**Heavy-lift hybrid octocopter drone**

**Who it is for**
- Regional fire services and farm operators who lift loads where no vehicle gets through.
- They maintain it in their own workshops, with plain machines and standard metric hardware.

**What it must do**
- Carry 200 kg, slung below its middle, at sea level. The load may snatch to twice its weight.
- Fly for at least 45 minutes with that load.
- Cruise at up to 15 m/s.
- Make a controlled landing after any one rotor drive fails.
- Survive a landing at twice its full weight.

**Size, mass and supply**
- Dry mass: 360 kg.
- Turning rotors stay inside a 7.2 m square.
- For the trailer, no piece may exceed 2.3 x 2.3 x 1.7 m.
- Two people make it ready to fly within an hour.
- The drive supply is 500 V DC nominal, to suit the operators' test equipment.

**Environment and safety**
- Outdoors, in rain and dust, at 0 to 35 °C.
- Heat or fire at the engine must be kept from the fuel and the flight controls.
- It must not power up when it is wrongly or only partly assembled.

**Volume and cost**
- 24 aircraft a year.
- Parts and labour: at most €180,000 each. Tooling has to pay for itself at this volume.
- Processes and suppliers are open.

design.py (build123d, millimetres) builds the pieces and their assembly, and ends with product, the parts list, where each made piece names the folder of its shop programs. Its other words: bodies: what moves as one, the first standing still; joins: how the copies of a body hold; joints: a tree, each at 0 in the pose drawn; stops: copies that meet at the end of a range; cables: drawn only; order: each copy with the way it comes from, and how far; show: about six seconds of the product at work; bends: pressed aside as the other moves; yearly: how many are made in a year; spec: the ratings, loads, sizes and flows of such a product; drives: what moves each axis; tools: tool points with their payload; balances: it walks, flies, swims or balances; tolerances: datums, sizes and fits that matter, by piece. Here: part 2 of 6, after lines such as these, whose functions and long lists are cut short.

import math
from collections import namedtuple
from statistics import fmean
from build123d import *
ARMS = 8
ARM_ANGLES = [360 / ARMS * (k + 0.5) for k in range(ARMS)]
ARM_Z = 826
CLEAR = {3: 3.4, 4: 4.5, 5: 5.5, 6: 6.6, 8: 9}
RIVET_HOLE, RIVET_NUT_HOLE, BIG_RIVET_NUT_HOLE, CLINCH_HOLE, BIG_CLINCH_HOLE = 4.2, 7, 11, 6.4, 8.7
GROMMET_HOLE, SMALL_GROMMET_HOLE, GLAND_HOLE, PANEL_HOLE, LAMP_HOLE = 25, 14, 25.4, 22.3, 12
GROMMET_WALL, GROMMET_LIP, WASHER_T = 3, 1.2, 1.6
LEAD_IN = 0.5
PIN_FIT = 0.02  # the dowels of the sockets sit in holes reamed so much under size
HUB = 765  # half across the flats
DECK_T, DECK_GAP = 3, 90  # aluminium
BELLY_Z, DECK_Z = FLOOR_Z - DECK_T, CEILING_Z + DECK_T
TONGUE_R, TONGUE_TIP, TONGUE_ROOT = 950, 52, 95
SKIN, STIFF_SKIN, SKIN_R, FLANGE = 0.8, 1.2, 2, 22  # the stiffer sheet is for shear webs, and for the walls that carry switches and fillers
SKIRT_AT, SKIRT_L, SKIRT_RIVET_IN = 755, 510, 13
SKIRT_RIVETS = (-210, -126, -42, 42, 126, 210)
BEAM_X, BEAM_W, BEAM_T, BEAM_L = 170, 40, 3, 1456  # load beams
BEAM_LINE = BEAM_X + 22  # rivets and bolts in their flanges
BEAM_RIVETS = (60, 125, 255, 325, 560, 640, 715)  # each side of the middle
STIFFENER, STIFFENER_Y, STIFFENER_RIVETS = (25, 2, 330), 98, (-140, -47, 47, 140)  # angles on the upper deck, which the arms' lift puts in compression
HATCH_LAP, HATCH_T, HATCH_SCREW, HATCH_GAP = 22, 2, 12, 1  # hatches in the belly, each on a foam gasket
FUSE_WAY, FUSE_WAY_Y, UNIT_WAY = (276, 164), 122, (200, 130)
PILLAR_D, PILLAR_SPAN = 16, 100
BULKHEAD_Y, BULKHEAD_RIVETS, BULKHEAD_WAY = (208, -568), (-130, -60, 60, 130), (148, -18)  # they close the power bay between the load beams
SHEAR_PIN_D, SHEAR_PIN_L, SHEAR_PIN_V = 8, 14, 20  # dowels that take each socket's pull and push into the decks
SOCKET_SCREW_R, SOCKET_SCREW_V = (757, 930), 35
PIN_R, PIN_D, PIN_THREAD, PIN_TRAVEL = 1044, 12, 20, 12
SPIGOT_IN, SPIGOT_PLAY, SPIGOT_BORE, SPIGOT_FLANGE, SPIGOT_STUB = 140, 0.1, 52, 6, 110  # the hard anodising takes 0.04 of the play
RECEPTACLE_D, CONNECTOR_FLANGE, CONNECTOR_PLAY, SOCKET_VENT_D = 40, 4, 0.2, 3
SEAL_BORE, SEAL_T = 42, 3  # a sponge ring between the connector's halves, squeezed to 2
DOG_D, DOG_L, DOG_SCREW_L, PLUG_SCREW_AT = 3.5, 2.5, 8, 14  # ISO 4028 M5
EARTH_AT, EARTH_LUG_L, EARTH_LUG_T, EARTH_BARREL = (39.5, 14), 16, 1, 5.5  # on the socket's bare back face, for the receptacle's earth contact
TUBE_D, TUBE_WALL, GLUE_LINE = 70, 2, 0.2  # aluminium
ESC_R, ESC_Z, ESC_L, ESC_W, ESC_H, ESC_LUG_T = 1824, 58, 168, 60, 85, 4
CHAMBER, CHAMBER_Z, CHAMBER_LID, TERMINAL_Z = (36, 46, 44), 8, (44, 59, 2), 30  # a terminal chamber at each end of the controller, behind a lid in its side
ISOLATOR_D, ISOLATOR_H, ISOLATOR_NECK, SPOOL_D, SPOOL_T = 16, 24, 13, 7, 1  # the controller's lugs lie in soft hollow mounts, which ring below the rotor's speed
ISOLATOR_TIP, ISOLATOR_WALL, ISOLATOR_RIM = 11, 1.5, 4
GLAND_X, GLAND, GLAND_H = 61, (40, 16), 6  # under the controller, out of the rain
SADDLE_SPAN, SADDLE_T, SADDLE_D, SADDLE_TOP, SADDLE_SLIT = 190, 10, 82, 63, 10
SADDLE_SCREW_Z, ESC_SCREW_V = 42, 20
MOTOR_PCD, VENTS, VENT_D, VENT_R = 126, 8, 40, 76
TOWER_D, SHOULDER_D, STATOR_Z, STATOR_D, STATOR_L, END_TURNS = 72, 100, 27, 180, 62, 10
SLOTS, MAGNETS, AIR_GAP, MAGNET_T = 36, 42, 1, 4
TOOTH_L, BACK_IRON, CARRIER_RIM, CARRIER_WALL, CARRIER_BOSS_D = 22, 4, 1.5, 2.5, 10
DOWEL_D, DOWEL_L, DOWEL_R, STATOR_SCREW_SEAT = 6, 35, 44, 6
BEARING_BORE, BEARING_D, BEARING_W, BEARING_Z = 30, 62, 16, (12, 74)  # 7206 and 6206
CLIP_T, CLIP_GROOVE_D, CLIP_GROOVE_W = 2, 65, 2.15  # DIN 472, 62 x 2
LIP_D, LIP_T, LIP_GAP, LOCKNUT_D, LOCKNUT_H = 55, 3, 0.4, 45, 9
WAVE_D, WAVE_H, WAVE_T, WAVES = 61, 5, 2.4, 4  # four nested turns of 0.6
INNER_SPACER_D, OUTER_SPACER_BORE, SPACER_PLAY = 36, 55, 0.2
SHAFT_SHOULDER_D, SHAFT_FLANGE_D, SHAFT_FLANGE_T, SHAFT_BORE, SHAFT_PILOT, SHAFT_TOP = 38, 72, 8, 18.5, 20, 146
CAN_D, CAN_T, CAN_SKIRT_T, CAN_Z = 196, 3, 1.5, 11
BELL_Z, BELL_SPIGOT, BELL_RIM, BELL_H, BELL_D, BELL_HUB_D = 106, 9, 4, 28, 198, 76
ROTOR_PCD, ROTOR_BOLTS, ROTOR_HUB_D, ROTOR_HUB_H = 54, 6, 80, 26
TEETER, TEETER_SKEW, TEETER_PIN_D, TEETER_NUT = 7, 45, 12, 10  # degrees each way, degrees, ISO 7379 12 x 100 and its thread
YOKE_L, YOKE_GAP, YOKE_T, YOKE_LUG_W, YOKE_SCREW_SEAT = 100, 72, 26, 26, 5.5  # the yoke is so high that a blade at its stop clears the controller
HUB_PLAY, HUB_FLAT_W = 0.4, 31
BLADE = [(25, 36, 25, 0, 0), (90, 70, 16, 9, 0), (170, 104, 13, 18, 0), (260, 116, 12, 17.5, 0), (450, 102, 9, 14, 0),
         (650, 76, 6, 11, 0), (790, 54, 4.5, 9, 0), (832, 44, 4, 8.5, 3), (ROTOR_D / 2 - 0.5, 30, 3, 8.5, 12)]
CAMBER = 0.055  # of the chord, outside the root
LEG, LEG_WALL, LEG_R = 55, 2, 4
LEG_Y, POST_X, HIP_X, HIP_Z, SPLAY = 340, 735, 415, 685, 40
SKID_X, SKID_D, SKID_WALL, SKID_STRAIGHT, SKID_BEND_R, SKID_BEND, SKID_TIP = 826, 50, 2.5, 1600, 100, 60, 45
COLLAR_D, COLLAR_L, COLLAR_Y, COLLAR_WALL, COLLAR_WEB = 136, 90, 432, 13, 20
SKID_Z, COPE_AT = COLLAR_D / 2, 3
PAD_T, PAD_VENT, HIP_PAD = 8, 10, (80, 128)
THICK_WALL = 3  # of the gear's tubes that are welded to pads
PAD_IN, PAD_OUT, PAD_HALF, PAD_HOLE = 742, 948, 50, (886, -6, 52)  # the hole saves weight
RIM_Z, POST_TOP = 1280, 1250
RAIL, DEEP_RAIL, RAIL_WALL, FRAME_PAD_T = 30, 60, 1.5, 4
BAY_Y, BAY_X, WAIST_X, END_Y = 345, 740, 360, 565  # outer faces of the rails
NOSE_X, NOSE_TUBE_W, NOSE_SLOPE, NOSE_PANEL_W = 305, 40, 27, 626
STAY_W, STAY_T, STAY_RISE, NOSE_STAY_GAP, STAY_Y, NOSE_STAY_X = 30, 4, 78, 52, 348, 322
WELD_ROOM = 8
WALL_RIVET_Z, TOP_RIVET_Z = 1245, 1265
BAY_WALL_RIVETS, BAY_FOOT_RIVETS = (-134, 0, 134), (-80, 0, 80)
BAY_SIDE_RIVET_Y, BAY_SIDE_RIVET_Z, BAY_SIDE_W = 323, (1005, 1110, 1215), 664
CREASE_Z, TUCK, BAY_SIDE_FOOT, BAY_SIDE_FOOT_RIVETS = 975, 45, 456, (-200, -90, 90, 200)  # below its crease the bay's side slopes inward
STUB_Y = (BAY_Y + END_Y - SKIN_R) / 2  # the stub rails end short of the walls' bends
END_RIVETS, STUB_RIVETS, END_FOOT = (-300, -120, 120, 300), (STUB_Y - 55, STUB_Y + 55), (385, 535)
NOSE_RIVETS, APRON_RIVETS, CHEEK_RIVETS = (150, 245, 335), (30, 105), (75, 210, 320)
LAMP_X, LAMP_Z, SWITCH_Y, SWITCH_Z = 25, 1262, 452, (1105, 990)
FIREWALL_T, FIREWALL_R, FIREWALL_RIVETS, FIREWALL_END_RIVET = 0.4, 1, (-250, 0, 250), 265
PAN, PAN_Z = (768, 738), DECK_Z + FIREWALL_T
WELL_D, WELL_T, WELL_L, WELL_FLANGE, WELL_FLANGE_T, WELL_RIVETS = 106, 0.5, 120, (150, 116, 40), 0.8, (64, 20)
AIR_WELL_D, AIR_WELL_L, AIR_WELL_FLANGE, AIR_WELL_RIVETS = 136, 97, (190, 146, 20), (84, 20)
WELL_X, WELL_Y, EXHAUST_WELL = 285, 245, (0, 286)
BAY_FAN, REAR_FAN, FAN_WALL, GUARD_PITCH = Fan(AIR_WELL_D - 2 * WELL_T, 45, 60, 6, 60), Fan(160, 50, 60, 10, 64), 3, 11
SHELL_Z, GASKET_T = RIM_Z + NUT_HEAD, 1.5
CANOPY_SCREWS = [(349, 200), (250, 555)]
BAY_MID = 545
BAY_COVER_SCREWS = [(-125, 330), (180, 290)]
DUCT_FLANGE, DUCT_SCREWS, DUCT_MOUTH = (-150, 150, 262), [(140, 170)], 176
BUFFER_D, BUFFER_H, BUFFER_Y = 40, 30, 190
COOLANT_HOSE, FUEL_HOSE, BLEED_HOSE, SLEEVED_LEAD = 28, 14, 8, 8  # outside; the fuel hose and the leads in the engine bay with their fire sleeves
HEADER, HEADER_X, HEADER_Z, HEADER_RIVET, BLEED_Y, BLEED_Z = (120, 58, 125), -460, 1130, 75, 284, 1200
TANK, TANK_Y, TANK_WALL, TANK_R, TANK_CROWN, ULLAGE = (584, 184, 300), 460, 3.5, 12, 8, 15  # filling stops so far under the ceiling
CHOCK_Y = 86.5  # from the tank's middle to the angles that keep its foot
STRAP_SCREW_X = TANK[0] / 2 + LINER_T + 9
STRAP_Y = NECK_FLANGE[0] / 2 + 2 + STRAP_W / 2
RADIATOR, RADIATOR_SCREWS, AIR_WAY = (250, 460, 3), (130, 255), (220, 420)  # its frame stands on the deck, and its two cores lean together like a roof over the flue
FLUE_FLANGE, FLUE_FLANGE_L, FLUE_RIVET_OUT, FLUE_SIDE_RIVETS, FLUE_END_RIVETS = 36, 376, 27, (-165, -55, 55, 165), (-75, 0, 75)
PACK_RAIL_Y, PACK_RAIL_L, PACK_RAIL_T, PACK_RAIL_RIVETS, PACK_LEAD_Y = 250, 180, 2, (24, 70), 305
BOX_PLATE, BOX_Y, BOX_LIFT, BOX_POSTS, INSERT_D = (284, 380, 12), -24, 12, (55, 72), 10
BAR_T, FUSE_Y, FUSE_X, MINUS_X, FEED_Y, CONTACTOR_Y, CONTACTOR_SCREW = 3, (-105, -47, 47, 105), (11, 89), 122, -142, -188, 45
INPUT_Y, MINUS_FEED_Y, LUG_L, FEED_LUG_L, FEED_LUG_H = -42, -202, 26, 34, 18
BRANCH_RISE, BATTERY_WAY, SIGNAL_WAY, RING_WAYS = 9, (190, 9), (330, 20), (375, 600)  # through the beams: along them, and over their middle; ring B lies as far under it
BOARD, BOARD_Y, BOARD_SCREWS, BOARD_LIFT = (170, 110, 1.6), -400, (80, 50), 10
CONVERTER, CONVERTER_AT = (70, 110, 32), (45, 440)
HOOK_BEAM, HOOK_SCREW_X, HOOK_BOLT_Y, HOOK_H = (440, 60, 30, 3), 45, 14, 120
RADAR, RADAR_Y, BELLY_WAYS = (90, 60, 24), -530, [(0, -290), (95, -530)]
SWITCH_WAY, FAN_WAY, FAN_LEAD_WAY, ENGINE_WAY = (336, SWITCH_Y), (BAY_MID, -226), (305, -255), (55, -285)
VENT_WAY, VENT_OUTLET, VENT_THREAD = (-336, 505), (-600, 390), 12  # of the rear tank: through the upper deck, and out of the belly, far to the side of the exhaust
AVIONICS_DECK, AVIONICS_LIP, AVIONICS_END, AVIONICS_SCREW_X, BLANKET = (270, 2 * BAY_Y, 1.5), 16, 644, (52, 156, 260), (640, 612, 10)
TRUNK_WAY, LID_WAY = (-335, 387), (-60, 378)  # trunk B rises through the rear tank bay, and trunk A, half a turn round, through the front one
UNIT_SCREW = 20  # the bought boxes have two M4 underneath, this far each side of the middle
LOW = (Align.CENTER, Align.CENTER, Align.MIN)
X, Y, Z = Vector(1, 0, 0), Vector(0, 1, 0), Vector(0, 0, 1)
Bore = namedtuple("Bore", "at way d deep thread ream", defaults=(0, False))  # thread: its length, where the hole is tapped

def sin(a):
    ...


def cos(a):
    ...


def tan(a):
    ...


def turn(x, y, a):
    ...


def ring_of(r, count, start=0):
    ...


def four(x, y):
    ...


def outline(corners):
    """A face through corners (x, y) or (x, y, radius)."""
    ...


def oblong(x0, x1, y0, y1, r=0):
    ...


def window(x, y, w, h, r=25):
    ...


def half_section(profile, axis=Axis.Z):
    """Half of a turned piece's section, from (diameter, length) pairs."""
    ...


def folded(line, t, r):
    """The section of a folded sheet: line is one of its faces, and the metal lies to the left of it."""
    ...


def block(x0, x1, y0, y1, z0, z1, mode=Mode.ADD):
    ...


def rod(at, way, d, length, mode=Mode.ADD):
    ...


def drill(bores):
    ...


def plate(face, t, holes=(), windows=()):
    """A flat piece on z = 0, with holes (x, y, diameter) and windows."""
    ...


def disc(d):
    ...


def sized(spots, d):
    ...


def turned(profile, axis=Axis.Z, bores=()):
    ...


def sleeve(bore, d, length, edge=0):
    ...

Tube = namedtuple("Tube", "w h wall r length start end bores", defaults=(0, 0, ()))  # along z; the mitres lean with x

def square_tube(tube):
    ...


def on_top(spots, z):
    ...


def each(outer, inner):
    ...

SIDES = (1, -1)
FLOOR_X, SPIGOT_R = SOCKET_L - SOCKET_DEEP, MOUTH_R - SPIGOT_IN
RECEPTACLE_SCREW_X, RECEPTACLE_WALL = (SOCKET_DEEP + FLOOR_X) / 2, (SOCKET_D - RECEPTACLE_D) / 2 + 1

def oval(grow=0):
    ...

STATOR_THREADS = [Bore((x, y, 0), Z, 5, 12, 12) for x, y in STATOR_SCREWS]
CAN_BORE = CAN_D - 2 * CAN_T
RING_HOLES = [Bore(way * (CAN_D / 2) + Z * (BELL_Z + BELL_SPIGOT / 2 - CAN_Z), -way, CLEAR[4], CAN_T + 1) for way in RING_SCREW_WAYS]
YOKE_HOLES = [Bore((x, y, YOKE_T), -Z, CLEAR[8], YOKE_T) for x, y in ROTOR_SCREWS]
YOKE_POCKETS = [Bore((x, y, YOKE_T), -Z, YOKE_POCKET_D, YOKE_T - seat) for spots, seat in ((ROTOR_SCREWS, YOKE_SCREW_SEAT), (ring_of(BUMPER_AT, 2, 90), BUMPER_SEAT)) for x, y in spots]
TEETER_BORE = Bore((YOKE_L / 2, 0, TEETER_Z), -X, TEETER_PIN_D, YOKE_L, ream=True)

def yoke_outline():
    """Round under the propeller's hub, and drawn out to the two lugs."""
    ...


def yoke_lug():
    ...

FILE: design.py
def make_teeter_yoke():
    with BuildPart() as yoke:
        extrude(yoke_outline(), YOKE_T)
        for x in (YOKE_GAP / 2, -YOKE_L / 2):
            extrude(Plane.YZ.offset(x) * yoke_lug(), (YOKE_L - YOKE_GAP) / 2)
        drill([Bore((0, 0, 0), Z, SHAFT_PILOT, YOKE_T), TEETER_BORE] + YOKE_HOLES + YOKE_POCKETS)
    return yoke.part


def make_teeter_pin():
    with BuildPart() as pin:
        shank = [(TEETER_NUT - 2, -YOKE_L - 16), (TEETER_NUT, -YOKE_L - 15), (TEETER_NUT, -YOKE_L), (TEETER_PIN_D - 0.03, -YOKE_L), (TEETER_PIN_D - 0.03, 0)]
        revolve(half_section([(0, -YOKE_L - 16)] + shank + [(18, 0), (18, 8), (16, 9), (0, 9)]), Axis.Z)
        hexagon(6, 4, 9, Mode.SUBTRACT)
    return pin.part


def make_stator_core():
    """Thirty-six teeth on a ring of back iron, shrunk onto a spoked aluminium carrier."""
    root = STATOR_D / 2 - TOOTH_L
    tooth = outline([(root - 1, -3), (STATOR_D / 2 - 3, -3), (STATOR_D / 2 - 3, -6.5), (STATOR_D / 2 - 0.25, -6.5),
                     (STATOR_D / 2 - 0.25, 6.5), (STATOR_D / 2 - 3, 6.5), (STATOR_D / 2 - 3, 3), (root - 1, 3)])
    with BuildPart() as core:
        with BuildSketch():
            Circle(root)
            Circle(root - BACK_IRON - CARRIER_RIM, mode=Mode.SUBTRACT)
            Circle(TOWER_D / 2 + CARRIER_WALL)
            with PolarLocations(0, SLOTS):
                add(tooth)
            with PolarLocations(0, VENTS):
                Rectangle(root - 1, CARRIER_WALL, align=(Align.MIN, Align.CENTER))
            with PolarLocations(DOWEL_R, 4):
                Circle(CARRIER_BOSS_D / 2)
            Circle(TOWER_D / 2, mode=Mode.SUBTRACT)
        extrude(amount=STATOR_L)
        drill([Bore((DOWEL_R, 0, 0), Z, DOWEL_D + 0.2, 10)] + STATOR_THREADS)
    return core.part


def make_stator_winding():
    root = STATOR_D / 2 - TOOTH_L
    coil = Plane.YZ.offset(root + 1) * (oblong(-5.6, 5.6, 2 - END_TURNS, STATOR_L + END_TURNS - 2, 5) - oblong(-3, 3, 0, STATOR_L)).face()
    with BuildPart() as winding:
        extrude([Rot(0, 0, 360 * k / SLOTS) * coil for k in range(SLOTS)], 17)
        revolve(half_section([(d, z - END_TURNS) for d, z in sleeve(2 * root + 10, 2 * root + 30, 4)]), Axis.Z)  # the phase ring
    return winding.part


def make_magnet_ring():
    """Thick behind the magnets and on the bell, and thin where it only covers the end turns."""
    skirt, low, high, seat, top = CAN_D - 2 * CAN_SKIRT_T, STATOR_Z - 1, STATOR_Z + STATOR_L + 1, BELL_Z, BELL_Z + BELL_SPIGOT
    inside = [(skirt, CAN_Z), (skirt, low), (CAN_BORE, low), (CAN_BORE, high), (skirt, high), (skirt, seat), (CAN_BORE, seat), (CAN_BORE, top)]
    with BuildPart() as ring:
        revolve(half_section([(d, z - CAN_Z) for d, z in inside + [(CAN_D, top), (CAN_D, CAN_Z)]]), Axis.Z)
        with BuildSketch(Plane.XY.offset(STATOR_Z - CAN_Z)):
            with PolarLocations(STATOR_D / 2 + AIR_GAP, MAGNETS):
                Rectangle(MAGNET_T + 1, 11.5, align=(Align.MIN, Align.CENTER))
        extrude(amount=STATOR_L)
        drill(RING_HOLES)
    return ring.part


def make_inner_ring():
    return turned(sleeve(BEARING_BORE, BEARING_BORE + 10, BEARING_W, 0.8))


def make_outer_ring():
    """With the balls and seals, which stand back from its faces."""
    race, gap = BEARING_D - 9, BEARING_BORE + 10.2
    return turned([(gap, 0.5), (race, 0.5), (race, 0), (BEARING_D - 1.6, 0), (BEARING_D, 0.8), (BEARING_D, BEARING_W - 0.8), (BEARING_D - 1.6, BEARING_W),
                   (race, BEARING_W), (race, BEARING_W - 0.5), (gap, BEARING_W - 0.5)])


def make_circlip():
    with BuildPart() as clip:
        revolve(half_section(sleeve(LIP_D, CLIP_GROOVE_D, CLIP_T)), Axis.Z)
        block(0, CLIP_GROOVE_D, -6, 6, 0, CLIP_T, Mode.SUBTRACT)
        drill([Bore((*turn(29.3, 0, a), 0), Z, 2, CLIP_T) for a in (-18, 18)])
    return clip.part


def make_wave_spring():
    """At its working height."""
    rise, steps = (WAVE_H - WAVE_T) / 2, 8 * WAVES
    edges = [Edge.make_spline([Vector(x, y, rise * (1 + cos(360 * WAVES * k / steps))) for k, (x, y) in enumerate(ring_of(d / 2, steps))], periodic=True) for d in (OUTER_SPACER_BORE, WAVE_D)]
    with BuildPart() as spring:
        add(Solid.extrude(Face.make_surface_from_curves(*edges), Z * WAVE_T))
    return spring.part


def make_locknut():
    with BuildPart() as nut:
        revolve(half_section([(BEARING_BORE, 0), (LOCKNUT_D, 0), (LOCKNUT_D, LOCKNUT_H - 2), (SHAFT_SHOULDER_D, LOCKNUT_H), (BEARING_BORE, LOCKNUT_H)]), Axis.Z)
        with PolarLocations(LOCKNUT_D / 2, 4):
            Box(4, 5, LOCKNUT_H, align=LOW, mode=Mode.SUBTRACT)
    return nut.part


def aerofoil(r, chord, thick, pitch, drop, hand):
    """A blade's section; its leading edge looks toward hand * y."""
    arch = CAMBER * chord * (pitch > 0)

    def spot(s, side):
        half = 5 * thick * (0.2969 * s ** 0.5 - 0.126 * s - 0.3516 * s ** 2 + 0.2843 * s ** 3 - 0.09 * s ** 4)
        y, z = turn(chord * (0.4 - s), side * half + arch * (4 * s * (1 - s) - 0.8), pitch)
        return r, hand * y, ROTOR_HUB_H / 2 + z - drop
    steps = (1, 0.75, 0.5, 0.3, 0.12, 0.03)
    skin = [spot(s, 1) for s in steps] + [spot(0, 0)] + [spot(s, -1) for s in steps[::-1]]
    return Face(Wire([Edge.make_spline(skin), Edge.make_line(skin[-1], skin[0])]))


def teeter_angle(hand):
    """Of the pin, from the blades."""
    return 90 - hand * TEETER_SKEW


def rotor(hand):
    """Its hub has two flats for the yoke, and a cross bore with flanged dry bushes."""
    way, flat = Vector(*turn(1, 0, teeter_angle(hand))), (YOKE_GAP - HUB_PLAY) / 2
    with BuildPart() as piece:
        blade = loft([aerofoil(*row, hand) for row in BLADE])
        add(Rot(0, 0, 180) * blade)
        Cylinder(ROTOR_HUB_D / 2, ROTOR_HUB_H, align=LOW)
        with PolarLocations(flat, 2, teeter_angle(hand)):
            Box(YOKE_L - YOKE_GAP, HUB_FLAT_W, ROTOR_HUB_H, align=(Align.MIN, Align.CENTER, Align.MIN), mode=Mode.SUBTRACT)
        drill([Bore(Z * (ROTOR_HUB_H / 2) - way * flat, way, TEETER_PIN_D + 0.05, 2 * flat)])
    return piece.part


def make_anticlockwise_rotor():
    return rotor(1)


def make_clockwise_rotor():
    return rotor(-1)


# The leads pass the slim ovals in a row: diameter, place along the oval, and height in the tube.
# Inward of the controller they are ring A, plus, minus, earth and ring B; outward, earth, three phases and the motor's sensors.
EARTH_LEAD = 4.5
FEED_LEADS = [(4, -13.3, 22), (8, -6.9, 8), (8, 1.5, -1), (EARTH_LEAD, 8.2, -9), (4, 13, -16)]
MOTOR_LEADS = [(EARTH_LEAD, -13.8, -24), (7, -7.7, -17), (7, -0.3, -9), (7, 7.1, -1), (4, 13, 6)]
ESC_LUG_Z = SADDLE_TOP + (ISOLATOR_H - ESC_LUG_T) / 2 - ESC_Z
CHAMBER_BACK = CHAMBER[1] - ESC_W / 2


def make_motor_controller():
    """Each lead comes up through a split gland and ends in a screw terminal, which is reached from the side."""
    w, _, h = CHAMBER
    with BuildPart() as case:
        extrude(oblong(-ESC_L / 2, ESC_L / 2, -ESC_W / 2, ESC_W / 2, 4), ESC_H)
        for y, count in ((ESC_W / 2, 13), (-ESC_W / 2, 5)):  # fins, upright in the rotor's wash
            with Locations((0, y, 10)):
                with GridLocations(12, 0, count, 1):
                    Box(7, 16, ESC_H, align=LOW, mode=Mode.SUBTRACT)
        with Locations((-30, 0, ESC_H), (30, 0, ESC_H)):
            Box(7, ESC_W, 16, mode=Mode.SUBTRACT)
        for s, leads in ((-1, FEED_LEADS), (1, MOTOR_LEADS)):
            x = s * GLAND_X
            extrude(Pos(0, 0, ESC_LUG_Z) * window(s * SADDLE_SPAN / 2 - s * 3.5, 0, 23, ESC_W, 2), ESC_LUG_T)
            extrude(window(x, 0, *GLAND, 6), -GLAND_H)
            block(x - w / 2, x + w / 2, -ESC_W / 2, CHAMBER_BACK, CHAMBER_Z, CHAMBER_Z + h, Mode.SUBTRACT)
            block(x - w / 2, x + w / 2, -6, CHAMBER_BACK, TERMINAL_Z, TERMINAL_Z + 16)
            drill([Bore((x + u, 0, -GLAND_H), Z, d, GLAND_H + CHAMBER_Z) for d, u, _ in leads] + [Bore((x + u, -6, TERMINAL_Z + 8), Y, 0.7 * d, 3) for d, u, _ in leads])
        for x, y in four(SADDLE_SPAN / 2, ESC_SCREW_V):
            extrude(window(x + math.copysign(10, x), y, 20 + ISOLATOR_NECK, ISOLATOR_NECK, ISOLATOR_NECK / 2), ESC_H, mode=Mode.SUBTRACT)
    return case.part


def make_controller_lid():
    """With its seal and four captive screws."""
    w, h, t = CHAMBER_LID
    with BuildPart() as lid:
        extrude(window(0, 0, w, h, 3), t)
        for x, y in four(w / 2 - 8, h / 2 - 4):
            rod((x, y, t), Z, 5.5, 1.5)
    return lid.part


def make_isolator_spool():
    top = ISOLATOR_H - SPOOL_T
    return turned([(5.2, 0), (ISOLATOR_D, 0), (ISOLATOR_D, SPOOL_T), (SPOOL_D, SPOOL_T), (SPOOL_D, top), (ISOLATOR_D, top), (ISOLATOR_D, ISOLATOR_H), (5.2, ISOLATOR_H)])


def make_isolator_rubber():
    """Two hollow cones, bonded to the spool at their tips only. The lug lies in the groove between them, and the spool's washers snub it."""
    groove = (ISOLATOR_H - ESC_LUG_T) / 2
    outside = [(SPOOL_D, SPOOL_T), (ISOLATOR_TIP, SPOOL_T), (ISOLATOR_D, groove - ISOLATOR_RIM), (ISOLATOR_D, groove), (ISOLATOR_NECK, groove)]
    inside = [(SPOOL_D, SPOOL_T + ISOLATOR_WALL), (ISOLATOR_D - 2 * ISOLATOR_WALL, groove - 2 * ISOLATOR_WALL), (ISOLATOR_NECK - 2 * ISOLATOR_WALL, groove - ISOLATOR_WALL)]
    return turned(outside + [(d, ISOLATOR_H - z) for d, z in outside[::-1] + inside] + inside[::-1])


def make_earth_lug():
    with BuildPart() as lug:
        extrude(oblong(-4.5, 8, -4.5, 4.5, 4), EARTH_LUG_T)
        rod((6, 0, EARTH_BARREL / 2), X, EARTH_BARREL, EARTH_LUG_L - 6)
        drill([Bore((0, 0, 0), Z, 5.3, EARTH_LUG_T)])
    return lug.part


# Place, diameter and length of two sleeved power pins, the earth pin, a signal insert for each CAN ring, and a steel coding pin.
# The earth makes first and breaks last; the inserts, with the interlock loops, break 12 before the power pins.
# On the anticlockwise arms and their sockets both halves are fitted half a turn round, so that the coding pin stops an arm of the wrong hand 30 short.
CONTACTS = [(-10.5, 0, 7, 26), (10.5, 0, 7, 26), (0, 0, 5, 30), (0, 12, 9, 14), (0, -12, 9, 14), (9.5, -11.5, 5, 36)]
CONTACT_FLOAT, PLUG_BODY_D, RECEPTACLE_BODY_D = 0.6, SPIGOT_BORE - CONNECTOR_PLAY, RECEPTACLE_D - CONNECTOR_PLAY


def dog_holes(x, d):
    return [Bore((x, s * d / 2, 0), -s * Y, DOG_D + 0.1, DOG_L + 0.5) for s in SIDES]


def make_arm_plug():
    with BuildPart() as plug:
        revolve(half_section([(0, -CONNECTOR_FLANGE), (SPIGOT_BORE + 4, -CONNECTOR_FLANGE), (SPIGOT_BORE + 4, 0), (PLUG_BODY_D, 0), (PLUG_BODY_D, 28), (0, 28)], Axis.X), Axis.X)
        for y, z, d, length in CONTACTS:
            revolve(Pos(0, y, z) * half_section([(0, -length), (d - 2, -length), (d, 2 - length), (d, 0), (0, 0)], Axis.X), Axis((0, y, z), X))
        drill(dog_holes(PLUG_SCREW_AT, PLUG_BODY_D))
    return plug.part


def make_arm_receptacle():
    """Its sprung contacts float in their holes."""
    with BuildPart() as receptacle:
        revolve(half_section([(0, -32), (RECEPTACLE_BODY_D, -32), (RECEPTACLE_BODY_D, 0), (SPIGOT_BORE, 0), (SPIGOT_BORE, CONNECTOR_FLANGE), (0, CONNECTOR_FLANGE)], Axis.X), Axis.X)
        drill([Bore((CONNECTOR_FLANGE, y, z), -X, d + CONTACT_FLOAT, length - 3) for y, z, d, length in CONTACTS] + dog_holes(RECEPTACLE_SCREW_X - FLOOR_X, RECEPTACLE_BODY_D))
    return receptacle.part


def make_spigot_seal():
    return turned(sleeve(SEAL_BORE, SPIGOT_BORE, SEAL_T))


def make_connector_screw():
    """Its shoulder is z = 0."""
    with BuildPart() as piece:
        revolve(half_section([(0, -DOG_L), (DOG_D, -DOG_L), (DOG_D, 0), (5, 0), (5, DOG_SCREW_L - DOG_L), (0, DOG_SCREW_L - DOG_L)]), Axis.Z)
        hexagon(2.5, DOG_SCREW_L - DOG_L - 3, DOG_SCREW_L, Mode.SUBTRACT)
    return piece.part


def make_pin_housing():
    """Screwed into the socket's side with thread lock; its spring keeps the pin in the spigot."""
    with BuildPart() as housing:
        revolve(half_section([(0, -PIN_TRAVEL), (PIN_THREAD - 2, -PIN_TRAVEL), (PIN_THREAD, 1 - PIN_TRAVEL), (PIN_THREAD, 0), (0, 0)]), Axis.Z)
        hexagon(22, 0, 10)
        rod((0, 0, -PIN_TRAVEL), Z, PIN_D + 0.06, 10 + PIN_TRAVEL, Mode.SUBTRACT)
    return housing.part


def make_arm_pin():
    return turned([(0, -2 * PIN_TRAVEL), (PIN_D - 2, -2 * PIN_TRAVEL), (PIN_D, 1 - 2 * PIN_TRAVEL), (PIN_D, 10), (20, 10), (20, 20, 8), (33, 27, 3), (33, 34, 4), (0, 36)])


def make_clamp_lever():
    with BuildPart() as lever:
        revolve(half_section([(0, -40), (6.6, -40), (8, -39.3), (8, 0), (13.5, 0), (13.5, 20), (18.5, 20), (16, 36, 2), (0, 36)]), Axis.Z)
        extrude(Plane.XZ * outline([(0, 22), (63, 32, 3), (63, 39, 3), (0, 34)]), 6, both=True)
    return lever.part


def tube_lining(hole, wall):
    """Rubber round a hole in the tube, bent as it sits; hole(grow) is the outline."""
    outer, inner = TUBE_D, TUBE_D - 2 * TUBE_WALL
    with BuildPart() as tube:
        revolve(half_section([(d, x - 40) for d, x in sleeve(inner, outer, 80)], Axis.X), Axis.X)
        extrude(hole(0), TUBE_D, dir=Z, mode=Mode.SUBTRACT)
    with BuildPart() as lining:
        extrude(hole(wall), TUBE_D, dir=Z)
        revolve(half_section([(d, x - 30) for d, x in sleeve(inner - 4, outer + 4, 60)], Axis.X), Axis.X, mode=Mode.INTERSECT)
        add(tube.part, mode=Mode.SUBTRACT)
        extrude(hole(-wall), TUBE_D, dir=Z, mode=Mode.SUBTRACT)
    return lining.part


def make_tube_grommet():
    return tube_lining(lambda grow: disc(GROMMET_HOLE + 2 * grow), GROMMET_WALL)


def make_tube_edging():
    return tube_lining(oval, 2.5)


# ================================================================ hub
ARM_AT = [Pos(0, 0, ARM_Z) * Rot(0, 0, a) for a in ARM_ANGLES]
FACETS = [360 * k / ARMS for k in range(ARMS)]
SIDE_ARMS = [a for a in ARM_ANGLES if abs(cos(a)) > 0.5]
NOSE_ARMS = [a for a in ARM_ANGLES if a not in SIDE_ARMS]
PAD_SCREWS = [(r, v) for r in SOCKET_SCREW_R for v in (-SOCKET_SCREW_V, SOCKET_SCREW_V)]
NOSE_PAD_SCREWS = PAD_SCREWS[1:]


def quartered(spots):
    return [p for spot in spots for p in four(*spot)]


def paired(spots):
    return [(s * x, s * y) for s in SIDES for x, y in spots]


POST_SCREW_AT = quartered([turn(*p, SIDE_ARMS[0]) for p in PAD_SCREWS])
NOSE_SCREW_AT = quartered([turn(*p, NOSE_ARMS[0]) for p in PAD_SCREWS])
PILLAR_AT = quartered([(HIP_X, LEG_Y + s * PILLAR_SPAN / 2) for s in SIDES])
FOOT_LINE = 14  # from a wall's inner face to the rivets in its foot
BAY_WALL_X = (WAIST_X + 2, POST_X - LEG / 2 - 1.5)
BAY_WALL_MID = sum(BAY_WALL_X) / 2
BAY_SIDE_FOOT_X = POST_X + LEG / 2 - TUCK - FOOT_LINE
WALL_FOOT_AT = quartered([(BAY_WALL_MID + x, BAY_Y + FOOT_LINE) for x in BAY_FOOT_RIVETS]) + paired([(BAY_SIDE_FOOT_X, y) for y in BAY_SIDE_FOOT_RIVETS])
END_FOOT_AT = quartered([(WAIST_X + FOOT_LINE, y) for y in STUB_RIVETS])
FIREWALL_FOOT_RIVETS = (-FIREWALL_END_RIVET, *STIFFENER_RIVETS, FIREWALL_END_RIVET)

BAY_FIREWALL_FOOT_AT, TANK_FIREWALL_FOOT_AT = paired([(WAIST_X + FOOT_LINE, y) for y in FIREWALL_FOOT_RIVETS]), four(FIREWALL_END_RIVET, BAY_Y + FOOT_LINE)
CHOCK_RIVET_AT = paired([(x, BAY_Y + FOOT_LINE) for x in STIFFENER_RIVETS])
SHEAR_PIN_AT = [turn(SOCKET_SCREW_R[1], s * SHEAR_PIN_V, a) for a in ARM_ANGLES for s in SIDES]
BULKHEAD_RIVET_AT = [(x, y + math.copysign(SKIRT_RIVET_IN, y)) for y in BULKHEAD_Y for x in BULKHEAD_RIVETS]
FEED_GLAND_AT = [(0, CONTACTOR_Y + INPUT_Y), (MINUS_X, MINUS_FEED_Y - FEED_LUG_L)]
RAIL_RIVETS = [(s * (PACK_RAIL_L / 2 - PACK_RAIL_T + FOOT_LINE), y) for s in SIDES for y in PACK_RAIL_RIVETS]
RAIL_RIVET_AT = quartered([(BAY_MID + x, PACK_RAIL_Y + y) for x, y in RAIL_RIVETS])
RADIATOR_SCREW_AT = quartered([(BAY_MID + s * RADIATOR_SCREWS[0], RADIATOR_SCREWS[1]) for s in SIDES])
STRAP_SCREW_AT = quartered([(STRAP_SCREW_X, TANK_Y + s * STRAP_Y) for s in SIDES])
DUCT_SCREW_AT = quartered([(BAY_MID + s * x, y) for x, y in DUCT_SCREWS for s in SIDES])
BUFFER_AT, HOOK_BOLT_AT, HOOK_SCREW_AT = four(BEAM_LINE, BUFFER_Y), four(BEAM_LINE, HOOK_BOLT_Y), paired([(HOOK_SCREW_X, 0)])
BOARD_HOLES = four(*BOARD_SCREWS) + paired([(0, BOARD_SCREWS[1])])
BOARD_SCREW_AT = [(x, BOARD_Y + y) for x, y in BOARD_HOLES]
CONVERTERS = [(s * CONVERTER_AT[0], CONVERTER_AT[1]) for s in SIDES]
DECK_WAYS = [(s * BAY_MID, -PACK_LEAD_Y) for s in SIDES] + paired([SWITCH_WAY, TRUNK_WAY])
PAN_WAYS = [(s * FAN_LEAD_WAY[0], FAN_LEAD_WAY[1]) for s in SIDES] + [ENGINE_WAY]
WELLS = [Pos(*EXHAUST_WELL, 0)] + [Pos(s * WELL_X, WELL_Y, 0) * Rot(0, 0, 90) for s in SIDES]
AIR_WELLS = [Pos(s * WELL_X, 0, 0) * Rot(0, 0, 90) for s in SIDES]
WELL_HOLES = [(place.position.X, place.position.Y, d + 1) for places, d in ((WELLS, WELL_D), (AIR_WELLS, AIR_WELL_D)) for place in places]
WELL_RIVET_AT = [tuple(place.position)[:2] for wells, rivets in ((WELLS, WELL_RIVETS), (AIR_WELLS, AIR_WELL_RIVETS)) for place in each(wells, on_top(four(*rivets), 0))]
BAY_FAN_SCREWS = four(BAY_FAN.screw, BAY_FAN.screw)
BAY_FAN_SCREW_AT = [(x - WELL_X, y) for x, y in BAY_FAN_SCREWS]


def under(spots):
    return [(x, y + s * UNIT_SCREW) for x, y in spots for s in SIDES]


def in_pan(spots, inside=True):
    return [(x, y) for x, y in spots if (abs(x) < PAN[0] / 2 and abs(y) < PAN[1] / 2) == inside]


def deck_outline():
    root = HUB / cos(180 / ARMS) - TONGUE_ROOT * tan(180 / ARMS)
    return outline([(*turn(u, v, a), r) for a in ARM_ANGLES for u, v, r in
                    ((root, -TONGUE_ROOT, 60), (TONGUE_R, -TONGUE_TIP, 12), (TONGUE_R, TONGUE_TIP, 12), (root, TONGUE_ROOT, 60))])


def mirrored(spots):
    return [s * v for s in SIDES for v in spots]


FLUE_SIDE_RIVET_AT = quartered([(BAY_MID + s * (AIR_WAY[0] / 2 + FLUE_RIVET_OUT), y) for s in SIDES for y in FLUE_SIDE_RIVETS if y > 0])
FLUE_END_RIVET_AT = quartered([(BAY_MID + x, AIR_WAY[1] / 2 + FLUE_RIVET_OUT) for x in FLUE_END_RIVETS])
STIFFENER_LINE = STIFFENER[0] / 2 + 2
STIFFENER_RIVET_AT = [(x, s * y) for y in (STIFFENER_Y, TANK_Y + CHOCK_Y + STIFFENER_LINE) for s in SIDES for x in STIFFENER_RIVETS]
SKIRT_RIVET_AT = [turn(SKIRT_AT - SKIRT_RIVET_IN, t, a) for a in FACETS for t in SKIRT_RIVETS]
BEAM_RIVET_AT = quartered([(BEAM_LINE, y) for y in BEAM_RIVETS])
HATCHES = [(FUSE_WAY, s * FUSE_WAY_Y) for s in SIDES] + [(UNIT_WAY, BOARD_Y), (UNIT_WAY, CONVERTER_AT[1])]


def hatch_holes(way):
    return four(way[0] / 2 + HATCH_SCREW, way[1] / 2 - HATCH_SCREW)


HATCH_SCREW_AT = [(x, middle + y) for way, middle in HATCHES for x, y in hatch_holes(way)]
FAN_WAYS = [(s * FAN_WAY[0], FAN_WAY[1]) for s in SIDES]
AIR_WINDOWS = [window(s * BAY_MID, 0, *AIR_WAY) for s in SIDES]
# The other windows save weight; none opens into the power bay or a tank bay, and the floor pan covers those under the engine
LOWER_WINDOWS = AIR_WINDOWS + [window(0, y, *way, 12) for way, y in HATCHES] + [window(s * 300, -190, 125, 180) for s in SIDES] + [window(x, y, 100, 200) for x, y in four(295, 440)] \
    + [window(0, s * 655, 260, 70) for s in SIDES] + [outline([(sx * 400, sy * 440, 20), (sx * 560, sy * 410, 20), (sx * 400, sy * 580, 20)]) for sx, sy in four(1, 1)]
UPPER_WINDOWS = AIR_WINDOWS + [window(s * 280, -200, 95, 195) for s in SIDES]
DECK_HOLES = sized(POST_SCREW_AT + NOSE_SCREW_AT + PILLAR_AT, 8.5) + sized(SKIRT_RIVET_AT + BEAM_RIVET_AT + BULKHEAD_RIVET_AT, RIVET_HOLE) + WELL_HOLES
DECK_PIN_BORES = [Bore((x, y, DECK_T), -Z, SHEAR_PIN_D - PIN_FIT, DECK_T, ream=True) for x, y in SHEAR_PIN_AT]  # reamed with the sockets


def lower_deck_blank():
    holes = DECK_HOLES + sized(DUCT_SCREW_AT + HATCH_SCREW_AT, CLINCH_HOLE) + sized(HOOK_BOLT_AT + HOOK_SCREW_AT, CLEAR[8]) + sized(under([(0, RADAR_Y)]), CLEAR[4]) \
        + sized(BELLY_WAYS, GROMMET_HOLE) + sized(FAN_WAYS, SMALL_GROMMET_HOLE) + sized(paired([VENT_OUTLET]), VENT_THREAD + 0.4)
    return plate(deck_outline(), DECK_T, holes, LOWER_WINDOWS)


def upper_deck_blank():
    rivets = WALL_FOOT_AT + END_FOOT_AT + BAY_FIREWALL_FOOT_AT + TANK_FIREWALL_FOOT_AT + CHOCK_RIVET_AT + RAIL_RIVET_AT + STIFFENER_RIVET_AT + FLUE_SIDE_RIVET_AT + FLUE_END_RIVET_AT + WELL_RIVET_AT
    holes = DECK_HOLES + sized(rivets, RIVET_HOLE) + sized(RADIATOR_SCREW_AT + STRAP_SCREW_AT + BAY_FAN_SCREW_AT + four(*BOX_POSTS), CLINCH_HOLE) + sized(BUFFER_AT, BIG_RIVET_NUT_HOLE) \
        + sized(DECK_WAYS + [ENGINE_WAY], GROMMET_HOLE) + sized(paired([VENT_WAY]), SMALL_GROMMET_HOLE) + sized(FEED_GLAND_AT, GLAND_HOLE)
    return plate(deck_outline(), DECK_T, holes, UPPER_WINDOWS)


def make_lower_deck():
    with BuildPart() as deck:
        add(lower_deck_blank())
        drill(DECK_PIN_BORES)
    return deck.part


def make_upper_deck():
    with BuildPart() as deck:
        add(upper_deck_blank())
        drill(DECK_PIN_BORES)
    return deck.part


def make_floor_pan():
    """Lies in fire sealant on the upper deck, under the firewalls' feet; every rivet in it is stainless."""
    rivets = BAY_FIREWALL_FOOT_AT + TANK_FIREWALL_FOOT_AT + CHOCK_RIVET_AT + WELL_RIVET_AT + in_pan(STIFFENER_RIVET_AT + BEAM_RIVET_AT + BULKHEAD_RIVET_AT)
    holes = sized(rivets, RIVET_HOLE) + sized(four(*BOX_POSTS), 9.5) + sized(BUFFER_AT, 17) + sized(FEED_GLAND_AT, GLAND_HOLE) + sized(PAN_WAYS, SLEEVED_LEAD + 2 * GROMMET_WALL)
    return plate(window(0, 0, *PAN, FLANGE + 2), FIREWALL_T, holes + WELL_HOLES + sized(BAY_FAN_SCREW_AT, CLEAR[5]))


def make_well():
    return turned(sleeve(WELL_D - 2 * WELL_T, WELL_D, WELL_L))


def make_well_flange():
    return plate(window(0, 0, *WELL_FLANGE), WELL_FLANGE_T, [(0, 0, WELL_D + 0.1)] + sized(four(*WELL_RIVETS), RIVET_HOLE))


def make_air_well():
    return turned(sleeve(AIR_WELL_D - 2 * WELL_T, AIR_WELL_D, AIR_WELL_L))


def make_air_well_flange():
    return plate(window(0, 0, *AIR_WELL_FLANGE), WELL_FLANGE_T, [(0, 0, AIR_WELL_D + 0.1)] + sized(four(*AIR_WELL_RIVETS), RIVET_HOLE) + sized(BAY_FAN_SCREWS, CLEAR[5]))


def hatch(way, holes=(), t=HATCH_T, windows=()):
    return plate(window(0, 0, way[0] + 2 * HATCH_LAP, way[1] + 16, 8), t, sized(hatch_holes(way), CLEAR[5]) + list(holes), windows)


def make_fuse_hatch_gasket():
    return hatch(FUSE_WAY, t=GASKET_T, windows=[window(0, 0, *FUSE_WAY, 12)])


def make_unit_hatch_gasket():
    return hatch(UNIT_WAY, t=GASKET_T, windows=[window(0, 0, *UNIT_WAY, 12)])


def make_fuse_hatch():
    return hatch(FUSE_WAY)


def make_board_hatch():
    return hatch(UNIT_WAY, sized(BOARD_HOLES, CLEAR[3]))


def make_converter_hatch():
    return hatch(UNIT_WAY, sized(under(paired([(CONVERTER_AT[0], 0)])), CLEAR[4]))


STIFFENER_BORES = [Bore((STIFFENER_LINE, 0, x), Y, RIVET_HOLE, STIFFENER[1]) for x in STIFFENER_RIVETS]


def make_deck_stiffener():
    leg, t, length = STIFFENER
    with BuildPart() as angle:
        extrude(outline([(0, 0), (leg, 0), (leg, t), (t, t), (t, leg), (0, leg)]), length / 2, both=True)
        drill(STIFFENER_BORES)
    return angle.part


def flue_wall(length, flange, rivets):
    """Hangs from the upper deck, and leads the radiator's air across the hub to the duct. Its inner face is x = 0."""
    with BuildPart() as wall:
        extrude(Plane.XZ * folded([(FLUE_FLANGE, 0), (0, 0), (0, 0.5 - DECK_GAP)], SKIN, SKIN_R), length / 2, both=True)
        for s in SIDES if flange < length else ():
            block(-1, FLUE_FLANGE, s * flange / 2, s * length, -SKIN - SKIN_R - 1, 0, Mode.SUBTRACT)
        drill([Bore((FLUE_RIVET_OUT, y, 0), -Z, RIVET_HOLE, SKIN) for y in rivets])
    return wall.part


def make_flue_side():
    return flue_wall(AIR_WAY[1] + 2 * SKIN, FLUE_FLANGE_L, FLUE_SIDE_RIVETS)


def make_flue_end():
    return flue_wall(AIR_WAY[0] - 1, AIR_WAY[0], FLUE_END_RIVETS)


def web(length, rivets, ways=()):
    """A channel between the decks; its flanges look toward -x."""
    half = DECK_GAP / 2
    with BuildPart() as channel:
        extrude(Plane.XZ * folded([(-FLANGE, -half), (0, -half), (0, half), (-FLANGE, half)], STIFF_SKIN, SKIN_R), length / 2, both=True)
        drill([Bore((-SKIRT_RIVET_IN, y, side * half), -side * Z, RIVET_HOLE, STIFF_SKIN) for side in SIDES for y in rivets] + [Bore((0, y, z), -X, GROMMET_HOLE, STIFF_SKIN) for y, z in ways])
    return channel.part


def make_hub_skirt():
    """Between two sockets: the shear web of the hub."""
    return web(SKIRT_L, SKIRT_RIVETS)


def make_bulkhead():
    """Its seams and all grommets of the power bay are filled with sealant."""
    return web(2 * BEAM_X - 1, BULKHEAD_RIVETS, [(s * BULKHEAD_WAY[0], BULKHEAD_WAY[1]) for s in SIDES])


BEAM_WAYS = [(y, BRANCH_RISE) for y in FUSE_Y] + [(s * y, z) for y, z in (BATTERY_WAY, SIGNAL_WAY) for s in SIDES] + [(y, s * SIGNAL_WAY[1]) for y in mirrored(RING_WAYS) for s in SIDES]
LINED_WAYS = [(y, z) for y, z in BEAM_WAYS if BULKHEAD_Y[1] < y < BULKHEAD_Y[0] or y == RING_WAYS[1]]  # the others only serve the beam of the other side
BEAM_BORES = [Bore((0, y, z), X, GROMMET_HOLE, BEAM_T) for y, z in BEAM_WAYS] + [
    Bore((BEAM_LINE - BEAM_X, y, side * DECK_GAP / 2), -side * Z, d, BEAM_T) for side, d, spots in (
        (1, RIVET_HOLE, BEAM_RIVETS), (-1, RIVET_HOLE, BEAM_RIVETS), (1, BIG_RIVET_NUT_HOLE, [BUFFER_Y]), (-1, CLEAR[8], [HOOK_BOLT_Y])) for y in mirrored(spots)]


def make_load_beam():
    with BuildPart() as beam:
        block(0, BEAM_W, -BEAM_L / 2, BEAM_L / 2, -DECK_GAP / 2, DECK_GAP / 2)
        block(BEAM_T, BEAM_W, -BEAM_L / 2, BEAM_L / 2, BEAM_T - DECK_GAP / 2, DECK_GAP / 2 - BEAM_T, Mode.SUBTRACT)
        drill(BEAM_BORES)
    return beam.part


PILLAR_PROFILE = [(0, 0), (PILLAR_D - 1, 0), (PILLAR_D, LEAD_IN), (PILLAR_D, DECK_GAP - LEAD_IN), (PILLAR_D - 1, DECK_GAP), (0, DECK_GAP)]
PILLAR_BORES = [Bore((0, 0, 0), Z, 8, 24, 19), Bore((0, 0, DECK_GAP), -Z, 8, 24, 19)]


def make_deck_pillar():
    return turned(PILLAR_PROFILE, bores=PILLAR_BORES)


HOOK_TUBE = Tube(HOOK_BEAM[2], HOOK_BEAM[1], HOOK_BEAM[3], 0, HOOK_BEAM[0],
                 bores=[Bore((HOOK_BEAM[2] / 2, y, HOOK_BEAM[0] / 2 + x), -X, CLEAR[8], HOOK_BEAM[2]) for x, y in HOOK_BOLT_AT + HOOK_SCREW_AT])


def make_hook_beam():
    return square_tube(HOOK_TUBE)


# ================================================================ landing gear
KNEE_Z = HIP_Z - (SKID_X - HIP_X) / tan(SPLAY)
GEAR_TOP = BELLY_Z - PAD_T
BRACE_Z = HIP_Z - (POST_X - HIP_X) / tan(SPLAY) + LEG / 2 / sin(SPLAY)
LEG_HEAD = Tube(LEG, LEG, THICK_WALL, LEG_R, GEAR_TOP - HIP_Z, SPLAY / 2)
LEG_TUBE = Tube(LEG, LEG, LEG_WALL, LEG_R, (SKID_X - HIP_X) / sin(SPLAY), -SPLAY / 2, -SPLAY / 2)
LEG_FOOT = Tube(LEG, LEG, LEG_WALL, LEG_R, KNEE_Z - SKID_Z - COPE_AT, 0, SPLAY / 2)
LEG_BRACE = Tube(LEG, LEG, THICK_WALL, LEG_R, GEAR_TOP - BRACE_Z, SPLAY - 90)


def make_leg_head():
    return square_tube(LEG_HEAD)


def make_leg():
    return square_tube(LEG_TUBE)


def make_leg_foot():
    with BuildPart() as foot:
        add(square_tube(LEG_FOOT))
        rod((0, -LEG, -COPE_AT), Y, SKID_D, 2 * LEG, Mode.SUBTRACT)  # coped to the skid
    return foot.part


def make_leg_brace():
    return square_tube(LEG_BRACE)


def make_hip_pad():
    return plate(window(0, 0, *HIP_PAD, 10), PAD_T, [(0, 0, PAD_VENT)] + sized(paired([(0, PILLAR_SPAN / 2)]), CLEAR[8]))


def pad(corners, screws, tube_at, t, holes=()):
    """Its x runs along the arm, from the pad's inner edge; the small hole vents the tube that is welded on."""
    return plate(outline([(u - PAD_IN, v, 8) for u, v in corners]), t, [(u - PAD_IN, v, d) for u, v, d in sized(screws, CLEAR[8]) + [(*tube_at, PAD_VENT), *holes]])


def side_pad(t, holes=()):
    return pad([(PAD_IN, -PAD_HALF), (PAD_OUT, -PAD_HALF), (PAD_OUT, PAD_HALF), (800, 80), (PAD_IN, 80)], PAD_SCREWS, turn(POST_X, LEG_Y, -SIDE_ARMS[0]), t, holes)


def make_brace_pad():
    return side_pad(PAD_T, [PAD_HOLE])


def make_post_pad():
    return side_pad(FRAME_PAD_T)


SKID_BEND_END = (SKID_STRAIGHT / 2 + SKID_BEND_R * sin(SKID_BEND), SKID_BEND_R * (1 - cos(SKID_BEND)))
SKID_END = (SKID_BEND_END[0] + SKID_TIP * cos(SKID_BEND), SKID_BEND_END[1] + SKID_TIP * sin(SKID_BEND))


def bent_tube(start, heading, toward, d, wall, steps):
    """steps: straight lengths, with (angle, radius) between them."""
    spot, way, side, edges = Vector(start), heading, toward, []
    for step in steps:
        if isinstance(step, tuple):
            angle, r = step
            middle, end = (spot + way * (r * sin(a)) + side * (r - r * cos(a)) for a in (angle / 2, angle))
            edges.append(Edge.make_three_point_arc(spot, middle, end))
            way, side = way * cos(angle) + side * sin(angle), side * cos(angle) - way * sin(angle)
        else:
            end = spot + way * step
            edges.append(Edge.make_line(spot, end))
        spot = end
    with BuildPart() as piece:
        with BuildSketch(Plane(start, z_dir=heading)):
            Circle(d / 2)
            Circle(d / 2 - wall, mode=Mode.SUBTRACT)
        sweep(path=Wire(edges))
    return piece.part


SKID = ((0, -SKID_END[0], SKID_END[1]), Vector(0, cos(SKID_BEND), -sin(SKID_BEND)), Vector(0, sin(SKID_BEND), cos(SKID_BEND)), SKID_D, SKID_WALL,
        [SKID_TIP, (SKID_BEND, SKID_BEND_R), SKID_STRAIGHT, (SKID_BEND, SKID_BEND_R), SKID_TIP])


def make_skid():
    return bent_tube(*SKID)


def make_skid_collar():
    """A rubber wheel with a recess in each side."""
    hub, rim = SKID_D + 2 * COLLAR_WALL, COLLAR_D - 2 * COLLAR_WALL
    half = [(SKID_D, COLLAR_L / 2, 2), (hub - 2, COLLAR_L / 2, 3), (hub + 2, COLLAR_WEB / 2, 5), (rim - 2, COLLAR_WEB / 2, 5), (rim + 2, COLLAR_L / 2, 3), (COLLAR_D, COLLAR_L / 2, 8)]
    return turned(half + [(d, -z, r) for d, z, r in half[::-1]])


# ================================================================ body frame
FRAME_Z = DECK_Z + FRAME_PAD_T
DEEP_Z, RAIL_Z = RIM_Z - DEEP_RAIL / 2, RIM_Z - RAIL / 2
CROSS_L, SIDE_L, MID_L, STUB_L, END_L = 2 * POST_X - LEG, 2 * LEG_Y - LEG, 2 * (BAY_Y - RAIL), 2 * (STUB_Y - BAY_Y), 2 * (WAIST_X - RAIL)
NOSE_RISE = RIM_Z - DEEP_RAIL - FRAME_Z
NOSE_FOOT = END_Y + NOSE_RISE * tan(NOSE_SLOPE)  # where the nose's face meets its pad
NOSE_TUBE_Y = NOSE_FOOT - RAIL / 2 / cos(NOSE_SLOPE)


def rail(depth, length, outer=(), top=(), through=(), middle=0, inner=()):
    """A rail of the body's rim: x is up and y looks out. Holes lie along it from its middle: in the outer or inner face (place, height), and on top (place, outward)."""
    axis_z = RIM_Z - depth / 2
    bores = [Bore((z - axis_z, RAIL / 2, length / 2 + s - middle), -Y, RIVET_HOLE, RAIL_WALL) for s, z in outer]
    bores += [Bore((z - axis_z, -RAIL / 2, length / 2 + s), Y, RIVET_HOLE, RAIL_WALL) for s, z in inner]
    bores += [Bore((depth / 2, out, length / 2 + s), -X, RIVET_NUT_HOLE, RAIL_WALL) for s, out in top]
    bores += [Bore((z - axis_z, RAIL / 2, length / 2 + s), -Y, LAMP_HOLE, RAIL) for s, z in through]
    return Tube(depth, RAIL, RAIL_WALL, 0, length, bores=bores)


CROSS_BEAM = rail(DEEP_RAIL, CROSS_L, [(s * (BAY_WALL_MID + x), WALL_RIVET_Z) for s in SIDES for x in BAY_WALL_RIVETS] + [(x, TOP_RIVET_Z) for x in FIREWALL_RIVETS],
                  [(s * x, 0) for s in SIDES for x in (*AVIONICS_SCREW_X, BAY_MID + BAY_COVER_SCREWS[0][0])], inner=[(s * HEADER_RIVET - HEADER_X, WALL_RIVET_Z) for s in SIDES])
SIDE_RAIL = rail(DEEP_RAIL, SIDE_L, top=[(s * BAY_COVER_SCREWS[1][1], 0) for s in SIDES])
MID_RAIL = rail(RAIL, MID_L, [(y, TOP_RIVET_Z) for y in FIREWALL_RIVETS], [(s * CANOPY_SCREWS[0][1], CANOPY_SCREWS[0][0] - WAIST_X + RAIL / 2) for s in SIDES])
STUB_RAIL = rail(RAIL, STUB_L, [(y, TOP_RIVET_Z) for y in STUB_RIVETS], middle=STUB_Y)
END_RAIL = rail(DEEP_RAIL, END_L, [(x, WALL_RIVET_Z) for x in END_RIVETS], [(s * CANOPY_SCREWS[1][0], CANOPY_SCREWS[1][1] - END_Y + RAIL / 2) for s in SIDES],
                [(s * LAMP_X, LAMP_Z) for s in SIDES])
POST = Tube(LEG, LEG, RAIL_WALL, LEG_R, POST_TOP - FRAME_Z)
POST_BORES = {s: [Bore((LEG / 2, s * (BAY_SIDE_RIVET_Y - LEG_Y), z - FRAME_Z), -X, RIVET_HOLE, RAIL_WALL) for z in BAY_SIDE_RIVET_Z] for s in SIDES}
LEFT_POST, RIGHT_POST = (POST._replace(bores=POST_BORES[s]) for s in SIDES)
NOSE_TUBE = Tube(RAIL, NOSE_TUBE_W, RAIL_WALL, 0, NOSE_RISE / cos(NOSE_SLOPE), -NOSE_SLOPE, -NOSE_SLOPE,
                 [Bore((RAIL / 2, 0, s), -X, RIVET_HOLE, RAIL_WALL) for s in APRON_RIVETS + NOSE_RIVETS] + [Bore((0, NOSE_TUBE_W / 2, s), -Y, RIVET_HOLE, NOSE_TUBE_W) for s in CHEEK_RIVETS])


def make_cross_beam():
    return square_tube(CROSS_BEAM)


def make_side_rail():
    return square_tube(SIDE_RAIL)


def make_mid_rail():
    return square_tube(MID_RAIL)


def make_stub_rail():
    return square_tube(STUB_RAIL)


def make_end_rail():
    return square_tube(END_RAIL)


def make_left_post():
    return square_tube(LEFT_POST)


def make_right_post():
    return square_tube(RIGHT_POST)


def make_nose_tube():
    return square_tube(NOSE_TUBE)


def make_nose_pad():
    return pad([(PAD_IN, 30), (776, -PAD_HALF), (PAD_OUT, -PAD_HALF), (PAD_OUT, PAD_HALF), (PAD_IN, PAD_HALF)], NOSE_PAD_SCREWS, turn(NOSE_X, NOSE_TUBE_Y, -NOSE_ARMS[0]), FRAME_PAD_T)


def make_side_stay():
    return plate(outline([(STAY_RISE, 0), (STAY_RISE + STAY_W, 0), (0, STAY_RISE + STAY_W), (0, STAY_RISE)]), STAY_T)


def make_nose_stay():
    """At 45 degrees, from the pad to the nose tube's face."""
    low, high = (gap / (1 - tan(NOSE_SLOPE)) for gap in (NOSE_STAY_GAP, NOSE_STAY_GAP + STAY_W))
    tip, blunt = (-high * tan(NOSE_SLOPE), high), 12
    return plate(outline([(NOSE_STAY_GAP, 0), (NOSE_STAY_GAP + STAY_W, 0), (tip[0] + blunt, high - blunt), (tip[0] + blunt * tan(NOSE_SLOPE), high - blunt),
                          (-low * tan(NOSE_SLOPE), low)]), STAY_T)


# ================================================================ walls
WALL_H = RIM_Z - 1 - DECK_Z
PAD_ROOM = FRAME_PAD_T + WELD_ROOM


def footed_wall(width, t, r, foot, notch, low=0):
    """A wall along x whose inner face is y = 0; its foot turns outward over the middle of its width."""
    with BuildPart() as wall:
        extrude(Plane.YZ * folded([(0, WALL_H), (0, low), (FLANGE + 2, low)], t, r), width / 2, both=True)
        for s in SIDES if foot < width else ():
            block(s * foot / 2, s * width, -1, 2 * FLANGE, 0, notch, Mode.SUBTRACT)
    return wall.part


def make_bay_wall():
    with BuildPart() as wall:
        add(footed_wall(BAY_WALL_X[1] - BAY_WALL_X[0], SKIN, SKIN_R, 216, PAD_ROOM))
        drill([Bore((x, 0, WALL_RIVET_Z - DECK_Z), Y, RIVET_HOLE, SKIN) for x in BAY_WALL_RIVETS] + [Bore((x, FOOT_LINE, 0), Z, RIVET_HOLE, SKIN) for x in BAY_FOOT_RIVETS])
    return wall.part
